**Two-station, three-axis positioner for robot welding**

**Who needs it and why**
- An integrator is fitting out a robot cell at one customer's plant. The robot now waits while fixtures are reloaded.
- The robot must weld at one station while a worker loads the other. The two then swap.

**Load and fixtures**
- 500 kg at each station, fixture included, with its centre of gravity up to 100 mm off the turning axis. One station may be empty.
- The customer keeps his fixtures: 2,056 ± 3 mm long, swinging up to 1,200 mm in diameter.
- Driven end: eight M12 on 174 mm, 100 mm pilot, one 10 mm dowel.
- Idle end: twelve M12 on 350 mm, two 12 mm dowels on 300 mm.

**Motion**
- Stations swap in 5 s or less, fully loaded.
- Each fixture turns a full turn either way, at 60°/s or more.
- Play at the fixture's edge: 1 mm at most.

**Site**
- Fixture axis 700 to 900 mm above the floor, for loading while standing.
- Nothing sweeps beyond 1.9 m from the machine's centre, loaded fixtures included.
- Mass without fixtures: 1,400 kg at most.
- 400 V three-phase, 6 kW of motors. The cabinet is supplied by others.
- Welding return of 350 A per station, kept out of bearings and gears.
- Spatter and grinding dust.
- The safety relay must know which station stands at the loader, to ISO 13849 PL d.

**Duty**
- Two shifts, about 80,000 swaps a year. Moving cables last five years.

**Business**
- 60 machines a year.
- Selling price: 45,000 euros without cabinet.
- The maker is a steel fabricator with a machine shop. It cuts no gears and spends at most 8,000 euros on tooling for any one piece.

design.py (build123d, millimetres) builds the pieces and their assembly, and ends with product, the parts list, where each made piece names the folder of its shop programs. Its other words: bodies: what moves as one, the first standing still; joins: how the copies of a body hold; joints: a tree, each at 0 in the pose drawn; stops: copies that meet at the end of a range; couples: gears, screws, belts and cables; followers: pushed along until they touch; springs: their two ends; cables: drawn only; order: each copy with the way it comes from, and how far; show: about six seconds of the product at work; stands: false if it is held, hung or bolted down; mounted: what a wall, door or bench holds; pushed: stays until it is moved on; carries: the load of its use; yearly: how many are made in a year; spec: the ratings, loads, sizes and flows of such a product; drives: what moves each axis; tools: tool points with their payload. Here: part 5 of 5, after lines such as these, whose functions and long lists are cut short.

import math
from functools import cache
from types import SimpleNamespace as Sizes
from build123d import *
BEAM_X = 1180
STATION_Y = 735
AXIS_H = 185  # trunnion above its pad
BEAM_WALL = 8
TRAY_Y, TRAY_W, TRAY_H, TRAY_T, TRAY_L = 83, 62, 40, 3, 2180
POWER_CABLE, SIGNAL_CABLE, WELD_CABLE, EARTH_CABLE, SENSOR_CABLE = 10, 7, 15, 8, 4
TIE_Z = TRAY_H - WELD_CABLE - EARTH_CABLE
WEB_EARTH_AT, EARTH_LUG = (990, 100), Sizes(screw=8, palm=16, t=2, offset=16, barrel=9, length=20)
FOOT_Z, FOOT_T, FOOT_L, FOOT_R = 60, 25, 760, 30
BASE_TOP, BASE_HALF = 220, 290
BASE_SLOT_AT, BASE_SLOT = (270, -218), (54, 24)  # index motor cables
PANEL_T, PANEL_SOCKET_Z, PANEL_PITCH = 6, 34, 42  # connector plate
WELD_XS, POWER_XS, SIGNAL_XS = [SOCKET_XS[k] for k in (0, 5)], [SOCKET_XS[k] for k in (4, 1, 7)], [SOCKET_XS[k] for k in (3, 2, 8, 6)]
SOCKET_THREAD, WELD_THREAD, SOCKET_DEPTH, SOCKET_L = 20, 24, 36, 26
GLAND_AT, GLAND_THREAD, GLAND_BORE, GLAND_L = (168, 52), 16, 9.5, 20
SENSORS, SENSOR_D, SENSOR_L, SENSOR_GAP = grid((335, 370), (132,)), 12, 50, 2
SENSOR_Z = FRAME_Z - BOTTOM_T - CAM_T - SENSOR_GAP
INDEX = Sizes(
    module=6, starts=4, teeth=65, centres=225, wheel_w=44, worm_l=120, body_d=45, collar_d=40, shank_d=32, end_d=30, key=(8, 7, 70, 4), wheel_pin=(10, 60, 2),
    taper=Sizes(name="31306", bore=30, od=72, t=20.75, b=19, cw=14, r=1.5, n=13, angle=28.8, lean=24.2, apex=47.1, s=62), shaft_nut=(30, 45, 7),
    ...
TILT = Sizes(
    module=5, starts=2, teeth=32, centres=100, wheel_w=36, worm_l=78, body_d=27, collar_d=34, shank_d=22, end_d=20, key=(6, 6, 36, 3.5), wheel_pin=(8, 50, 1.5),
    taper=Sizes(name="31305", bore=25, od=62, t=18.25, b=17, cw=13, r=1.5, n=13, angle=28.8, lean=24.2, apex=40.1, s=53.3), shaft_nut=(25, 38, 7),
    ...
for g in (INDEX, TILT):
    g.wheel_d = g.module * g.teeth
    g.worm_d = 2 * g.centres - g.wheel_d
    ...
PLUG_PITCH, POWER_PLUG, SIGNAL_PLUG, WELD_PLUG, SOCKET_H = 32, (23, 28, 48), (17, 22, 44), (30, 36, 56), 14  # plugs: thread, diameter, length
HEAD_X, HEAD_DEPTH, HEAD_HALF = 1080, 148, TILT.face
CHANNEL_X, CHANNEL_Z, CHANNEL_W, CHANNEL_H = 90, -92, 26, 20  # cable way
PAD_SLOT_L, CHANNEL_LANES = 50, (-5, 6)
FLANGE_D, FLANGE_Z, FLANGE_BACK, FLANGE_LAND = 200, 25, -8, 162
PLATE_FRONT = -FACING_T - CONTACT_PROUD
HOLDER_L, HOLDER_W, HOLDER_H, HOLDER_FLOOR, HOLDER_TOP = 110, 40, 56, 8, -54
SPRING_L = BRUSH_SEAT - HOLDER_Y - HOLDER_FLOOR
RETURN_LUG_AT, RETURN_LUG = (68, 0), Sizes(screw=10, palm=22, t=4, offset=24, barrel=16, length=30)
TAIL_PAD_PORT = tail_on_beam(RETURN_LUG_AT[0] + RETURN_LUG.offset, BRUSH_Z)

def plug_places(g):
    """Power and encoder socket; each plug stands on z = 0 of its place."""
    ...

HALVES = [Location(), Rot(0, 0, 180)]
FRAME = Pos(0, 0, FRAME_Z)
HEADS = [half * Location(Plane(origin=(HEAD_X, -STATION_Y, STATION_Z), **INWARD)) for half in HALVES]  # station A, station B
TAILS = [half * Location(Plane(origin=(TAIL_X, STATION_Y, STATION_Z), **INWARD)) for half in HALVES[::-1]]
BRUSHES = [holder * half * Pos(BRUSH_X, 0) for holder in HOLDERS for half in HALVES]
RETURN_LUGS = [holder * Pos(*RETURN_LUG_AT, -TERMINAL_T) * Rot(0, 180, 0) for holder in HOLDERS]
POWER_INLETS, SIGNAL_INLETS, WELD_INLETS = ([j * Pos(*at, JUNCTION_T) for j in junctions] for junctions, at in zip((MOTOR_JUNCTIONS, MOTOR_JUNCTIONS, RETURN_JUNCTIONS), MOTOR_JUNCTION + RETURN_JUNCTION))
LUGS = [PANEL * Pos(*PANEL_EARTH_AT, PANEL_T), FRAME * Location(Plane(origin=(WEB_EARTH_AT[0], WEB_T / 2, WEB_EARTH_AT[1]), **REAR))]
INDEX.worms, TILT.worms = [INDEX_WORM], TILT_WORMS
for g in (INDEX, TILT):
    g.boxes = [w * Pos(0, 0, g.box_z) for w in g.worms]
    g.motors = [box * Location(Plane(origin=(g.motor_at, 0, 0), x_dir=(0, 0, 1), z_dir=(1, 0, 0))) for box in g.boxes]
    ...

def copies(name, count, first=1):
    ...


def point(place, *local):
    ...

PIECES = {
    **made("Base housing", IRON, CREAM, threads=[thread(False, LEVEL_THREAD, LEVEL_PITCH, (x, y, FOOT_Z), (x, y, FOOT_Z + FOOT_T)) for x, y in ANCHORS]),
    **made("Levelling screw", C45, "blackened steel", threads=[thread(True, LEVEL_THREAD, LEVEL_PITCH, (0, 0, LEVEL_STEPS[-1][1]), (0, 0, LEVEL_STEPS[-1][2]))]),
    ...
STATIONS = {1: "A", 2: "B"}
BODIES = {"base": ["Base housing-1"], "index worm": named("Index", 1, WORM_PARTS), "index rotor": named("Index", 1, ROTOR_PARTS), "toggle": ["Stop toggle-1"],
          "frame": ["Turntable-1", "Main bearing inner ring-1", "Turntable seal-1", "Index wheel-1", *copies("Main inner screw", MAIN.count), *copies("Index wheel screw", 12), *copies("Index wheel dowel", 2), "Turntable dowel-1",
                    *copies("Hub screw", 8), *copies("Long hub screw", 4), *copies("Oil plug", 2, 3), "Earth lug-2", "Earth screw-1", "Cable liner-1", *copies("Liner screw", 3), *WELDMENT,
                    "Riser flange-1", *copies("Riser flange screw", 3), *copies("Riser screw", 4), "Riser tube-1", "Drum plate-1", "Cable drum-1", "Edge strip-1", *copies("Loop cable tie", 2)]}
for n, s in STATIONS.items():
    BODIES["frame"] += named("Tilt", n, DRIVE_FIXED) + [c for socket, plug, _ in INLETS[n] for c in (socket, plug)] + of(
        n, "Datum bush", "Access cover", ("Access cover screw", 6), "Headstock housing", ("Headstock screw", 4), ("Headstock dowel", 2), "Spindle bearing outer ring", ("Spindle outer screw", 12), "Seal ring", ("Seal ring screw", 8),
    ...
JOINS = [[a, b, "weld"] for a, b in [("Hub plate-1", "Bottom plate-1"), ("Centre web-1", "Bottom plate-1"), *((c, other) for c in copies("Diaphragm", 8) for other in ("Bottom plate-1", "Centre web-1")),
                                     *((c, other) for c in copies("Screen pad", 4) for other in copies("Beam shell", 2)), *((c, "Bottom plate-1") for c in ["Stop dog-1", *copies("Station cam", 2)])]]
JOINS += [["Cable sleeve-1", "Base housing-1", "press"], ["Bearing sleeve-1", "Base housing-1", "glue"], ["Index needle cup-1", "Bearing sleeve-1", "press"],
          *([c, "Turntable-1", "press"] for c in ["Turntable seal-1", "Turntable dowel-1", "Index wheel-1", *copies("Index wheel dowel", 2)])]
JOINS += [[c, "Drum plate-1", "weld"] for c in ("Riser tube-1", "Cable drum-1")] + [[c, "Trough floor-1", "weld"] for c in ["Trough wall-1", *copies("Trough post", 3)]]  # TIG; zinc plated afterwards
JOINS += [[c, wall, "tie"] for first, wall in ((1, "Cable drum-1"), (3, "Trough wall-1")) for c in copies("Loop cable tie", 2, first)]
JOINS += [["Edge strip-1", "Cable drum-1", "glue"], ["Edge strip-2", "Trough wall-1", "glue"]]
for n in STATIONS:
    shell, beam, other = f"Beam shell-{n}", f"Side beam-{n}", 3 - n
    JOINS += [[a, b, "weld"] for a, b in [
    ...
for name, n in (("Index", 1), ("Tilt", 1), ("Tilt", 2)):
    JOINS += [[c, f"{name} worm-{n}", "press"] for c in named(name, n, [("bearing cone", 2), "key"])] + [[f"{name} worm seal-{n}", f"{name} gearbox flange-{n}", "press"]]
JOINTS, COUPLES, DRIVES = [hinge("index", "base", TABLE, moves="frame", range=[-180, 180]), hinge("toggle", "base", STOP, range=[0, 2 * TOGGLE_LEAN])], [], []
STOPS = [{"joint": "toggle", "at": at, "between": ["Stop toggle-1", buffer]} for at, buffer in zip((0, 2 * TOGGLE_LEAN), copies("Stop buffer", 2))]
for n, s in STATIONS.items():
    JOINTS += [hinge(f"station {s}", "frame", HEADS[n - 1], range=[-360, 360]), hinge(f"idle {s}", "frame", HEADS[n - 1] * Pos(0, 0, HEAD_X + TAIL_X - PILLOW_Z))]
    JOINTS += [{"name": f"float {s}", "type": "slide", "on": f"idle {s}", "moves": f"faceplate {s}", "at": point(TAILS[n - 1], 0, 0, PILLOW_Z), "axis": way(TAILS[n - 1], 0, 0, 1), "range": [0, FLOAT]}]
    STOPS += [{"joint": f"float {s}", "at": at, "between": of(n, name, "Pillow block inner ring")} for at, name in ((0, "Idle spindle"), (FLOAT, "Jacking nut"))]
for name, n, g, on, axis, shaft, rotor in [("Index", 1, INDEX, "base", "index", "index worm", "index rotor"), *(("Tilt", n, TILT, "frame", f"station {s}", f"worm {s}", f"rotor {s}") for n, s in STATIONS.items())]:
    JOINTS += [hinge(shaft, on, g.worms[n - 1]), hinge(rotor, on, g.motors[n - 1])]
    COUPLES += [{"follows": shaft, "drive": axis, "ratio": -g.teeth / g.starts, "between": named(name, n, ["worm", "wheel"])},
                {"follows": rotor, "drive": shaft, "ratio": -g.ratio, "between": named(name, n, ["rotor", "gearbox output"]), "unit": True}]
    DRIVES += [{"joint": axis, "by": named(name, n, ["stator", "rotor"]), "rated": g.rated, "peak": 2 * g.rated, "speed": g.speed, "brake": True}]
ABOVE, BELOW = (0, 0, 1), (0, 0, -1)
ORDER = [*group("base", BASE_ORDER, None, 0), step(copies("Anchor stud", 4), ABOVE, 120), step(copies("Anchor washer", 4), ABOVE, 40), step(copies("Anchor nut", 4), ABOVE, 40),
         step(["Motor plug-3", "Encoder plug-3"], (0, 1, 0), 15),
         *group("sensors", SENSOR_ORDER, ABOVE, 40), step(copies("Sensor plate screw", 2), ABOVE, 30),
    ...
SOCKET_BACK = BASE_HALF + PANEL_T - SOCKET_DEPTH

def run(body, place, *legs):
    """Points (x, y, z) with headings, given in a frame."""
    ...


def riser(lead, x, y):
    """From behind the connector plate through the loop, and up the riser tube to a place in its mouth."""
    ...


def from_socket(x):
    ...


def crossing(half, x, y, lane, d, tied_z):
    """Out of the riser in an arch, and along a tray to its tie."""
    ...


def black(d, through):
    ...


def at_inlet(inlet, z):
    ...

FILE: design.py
def motor_cables(n, k, d, socket_x, x, y, lane):
    """The riser's lead to the junction, and the fixed lead from there to the motor."""
    half, head, turn = HALVES[n - 1], HEADS[n - 1], 1 if n == 1 else -1
    plug, size, inlet = TILT.motors[n - 1] * plug_places(TILT)[k], (POWER_PLUG, SIGNAL_PLUG)[k], (POWER_INLETS, SIGNAL_INLETS)[k][n - 1]
    z, low = CHANNEL_Z + CHANNEL_LANES[k], CHANNEL_H / 2 - AXIS_H
    along, floor = HEAD_X - z, BEAM_WALL + d
    rising = from_socket(socket_x) + riser(("motor ", "encoder ")[k] + STATIONS[n], turn * x, turn * y)
    rising += crossing(half, x, y, lane, d, (TIE_Z + TRAY_H + (POWER_CABLE if k else -SIGNAL_CABLE)) / 2) + at_inlet(inlet, SOCKET_L + size[2] - 10)
    through = at_inlet(inlet, -SOCKET_DEPTH)
    through += run("frame", half * FRAME, ((along, -160, 50), (0, -1, 0)), ((along, -330, floor), (0, -1, 0)), ((along, -STATION_Y, floor), (0, -1, 0)), ((along, -STATION_Y - CHANNEL_X, 110), (0, 0, 1)))
    through += run("frame", head, ((CHANNEL_X, low - 36, z), (0, 1, 0)), ((CHANNEL_X + 36, low, z), (1, 0, 0)), ((TILT.box_z + 10, low, z), (1, 0, 0)))
    through += run("frame", plug, ((0, 0, size[2] + 30), (0, 0, -1)), ((0, 0, size[2] - 10), (0, 0, -1)))
    return [black(d, rising), black(d, through)]


def return_cables(n, socket_x, x, y):
    half, turn, inlet = HALVES[2 - n], -1 if n == 1 else 1, WELD_INLETS[n - 1]
    along, port, floor = BEAM_X + TAIL_PAD_PORT[0], TAIL_PAD_PORT[1], BEAM_WALL + WELD_CABLE
    rising = from_socket(socket_x) + riser("return " + STATIONS[n], turn * x, turn * y) + crossing(half, x, y, TRAY_Y - 8, WELD_CABLE, TIE_Z + WELD_CABLE / 2) + at_inlet(inlet, SOCKET_L + WELD_PLUG[2] - 10)
    through = at_inlet(inlet, -SOCKET_DEPTH)
    through += run("frame", half * FRAME, ((BEAM_X - 5, 170, 50), (0, 1, 0)), ((BEAM_X - 20, 350, floor), (0, 1, 0)), ((along + 10, port - 100, floor), (0, 1, 0)), ((along, port, 125), (0, 0, 1)))
    through += run("frame", RETURN_LUGS[n - 1], ((-RETURN_LUG.offset, 0, RETURN_LUG.length), (0, 0, -1)))
    return [black(WELD_CABLE, rising), black(WELD_CABLE, through)]


def earth_cable(x, y):
    """Bonds the frame to the base's earth stud, past the main bearing."""
    offset, length = EARTH_LUG.offset, EARTH_LUG.length
    through = run("base", LUGS[0], ((-offset, 0, length), (0, 0, 1)))
    through += riser("earth", x, y)
    through += crossing(HALVES[0], x, y, TRAY_Y + 14, EARTH_CABLE, TRAY_H - EARTH_CABLE / 2)
    through += run("frame", LUGS[1], ((-offset - 42, 14, length + 42), (1, -0.5, 0)), ((-offset, 0, length), (0, 0, -1)))
    return {"d": EARTH_CABLE, "finish": "green plastic", "through": through}

def index_cable(k, d, socket_x):
    plug, size = INDEX.motors[0] * plug_places(INDEX)[k], (POWER_PLUG, SIGNAL_PLUG)[k]
    x = point(plug)[0]
    through = run("base", Location(), ((socket_x, SOCKET_BACK, PANEL_SOCKET_Z), (0, -1, 0)), ((x, -100, 24), (0, -1, 0)), ((x, BASE_SLOT_AT[1] + 42, 18), (0, -1, 0)), ((x, BASE_SLOT_AT[1], FOOT_Z), (0, 0, 1)), ((x, BASE_SLOT_AT[1], FOOT_Z + 35), (0, 0, 1)))
    return black(d, through + run("base", plug, ((0, 0, size[2] - 10), (0, 0, -1))))


def sensor_cable(x, y, k):
    (port_x, port_z), outside, tail = GLAND_AT, BASE_HALF + PANEL_T + GLAND_L, SENSOR_Z - SENSOR_L - 6
    return black(SENSOR_CABLE, run(
        "base", Location(), ((SIGNAL_XS[3] + 3 * k, SOCKET_BACK, PANEL_SOCKET_Z), (0, -1, 0)), (((SIGNAL_XS[3] + port_x) / 2, SOCKET_BACK - 39, (PANEL_SOCKET_Z + port_z) / 2), (port_x - SIGNAL_XS[3], 0, port_z - PANEL_SOCKET_Z)),
        ((port_x + 2.5 * k, BASE_HALF - 10, port_z), (0, 1, 0)), ((port_x + 2.5 * k, outside + 5, port_z), (0, 1, 0)), ((port_x + 45, outside + 30 - 3 * k, 90), (1, 0, 1)),
        ((255 + 3 * k, BASE_HALF - 20, 105), (0, -1, 0)), ((300 + 3 * k, 185 + 3 * k, 105), (1, -1, 0)), ((x, y, tail - 40), (0, 0, 1)), ((x, y, tail), (0, 0, 1))))


CABLES = [cable for n in STATIONS for cable in (*motor_cables(n, 0, POWER_CABLE, POWER_XS[n - 1], 12, -16, 12 - TRAY_Y), *motor_cables(n, 1, SIGNAL_CABLE, SIGNAL_XS[n - 1], 4, -24, -12 - TRAY_Y), *return_cables(n, WELD_XS[n - 1], 18, 9))]
CABLES += [index_cable(0, POWER_CABLE, POWER_XS[2]), index_cable(1, SIGNAL_CABLE, SIGNAL_XS[2]), *(sensor_cable(*at, k) for at, k in zip(SENSORS, (-1, 1))), earth_cable(9, 22)]
PAYLOAD, OFF_CENTRE = 500, 100  # kg a station, and how far its centre of gravity may lie off the axis

product = {
    "name": "Three-axis two-station H-frame welding positioner",
    "yearly": 60,
    "pieces": PIECES,
    "bodies": BODIES,
    "joins": JOINS,
    "joints": JOINTS,
    "stops": STOPS,
    "couples": COUPLES,
    "followers": [{"joint": "toggle", "between": ["Stop toggle-1", "Stop dog-1"], "pushed": True}],
    "drives": DRIVES,
    "tools": [{"on": f"Drive flange-{n}", "at": point(HEADS[n - 1], OFF_CENTRE, 0, FLANGE_Z), "payload_kg": PAYLOAD} for n in STATIONS],
    "springs": [{"copy": name, "from": ["frame", point(place, 0, 0, HOLDER_FLOOR)], "to": ["frame", point(place, 0, 0, HOLDER_FLOOR + SPRING_L)]} for name, place in zip(copies("Brush spring", 4), BRUSHES)],
    "cables": CABLES,
    "order": ORDER,
    "show": [{"move": {"station B": 90, "idle B": 90}, "seconds": 1.6}, {"move": {"index": 180}, "seconds": 4.6}, {"move": {"station A": -90, "idle A": -90, "station B": 0, "idle B": 0}, "seconds": 1.6}],
    "carries": [{"on": [f"{name}-{n}"], "newtons": PAYLOAD * 9.81 / 2} for n in STATIONS for name in ("Drive flange", "Idle spindle")],
    "stands": False,
    "mounted": copies("Anchor stud", 4) + copies("Levelling screw", 4),
    "spec": {"grams": 1_200_000, "volts": 400, "watts": 6000,
             "loads": [{"on": f"Faceplate-{n}", "newtons": PAYLOAD * 9.81 / 2, "way": BELOW, "at": point(TAILS[n - 1], 0, 0, PLATE_FRONT)} for n in STATIONS]},
}
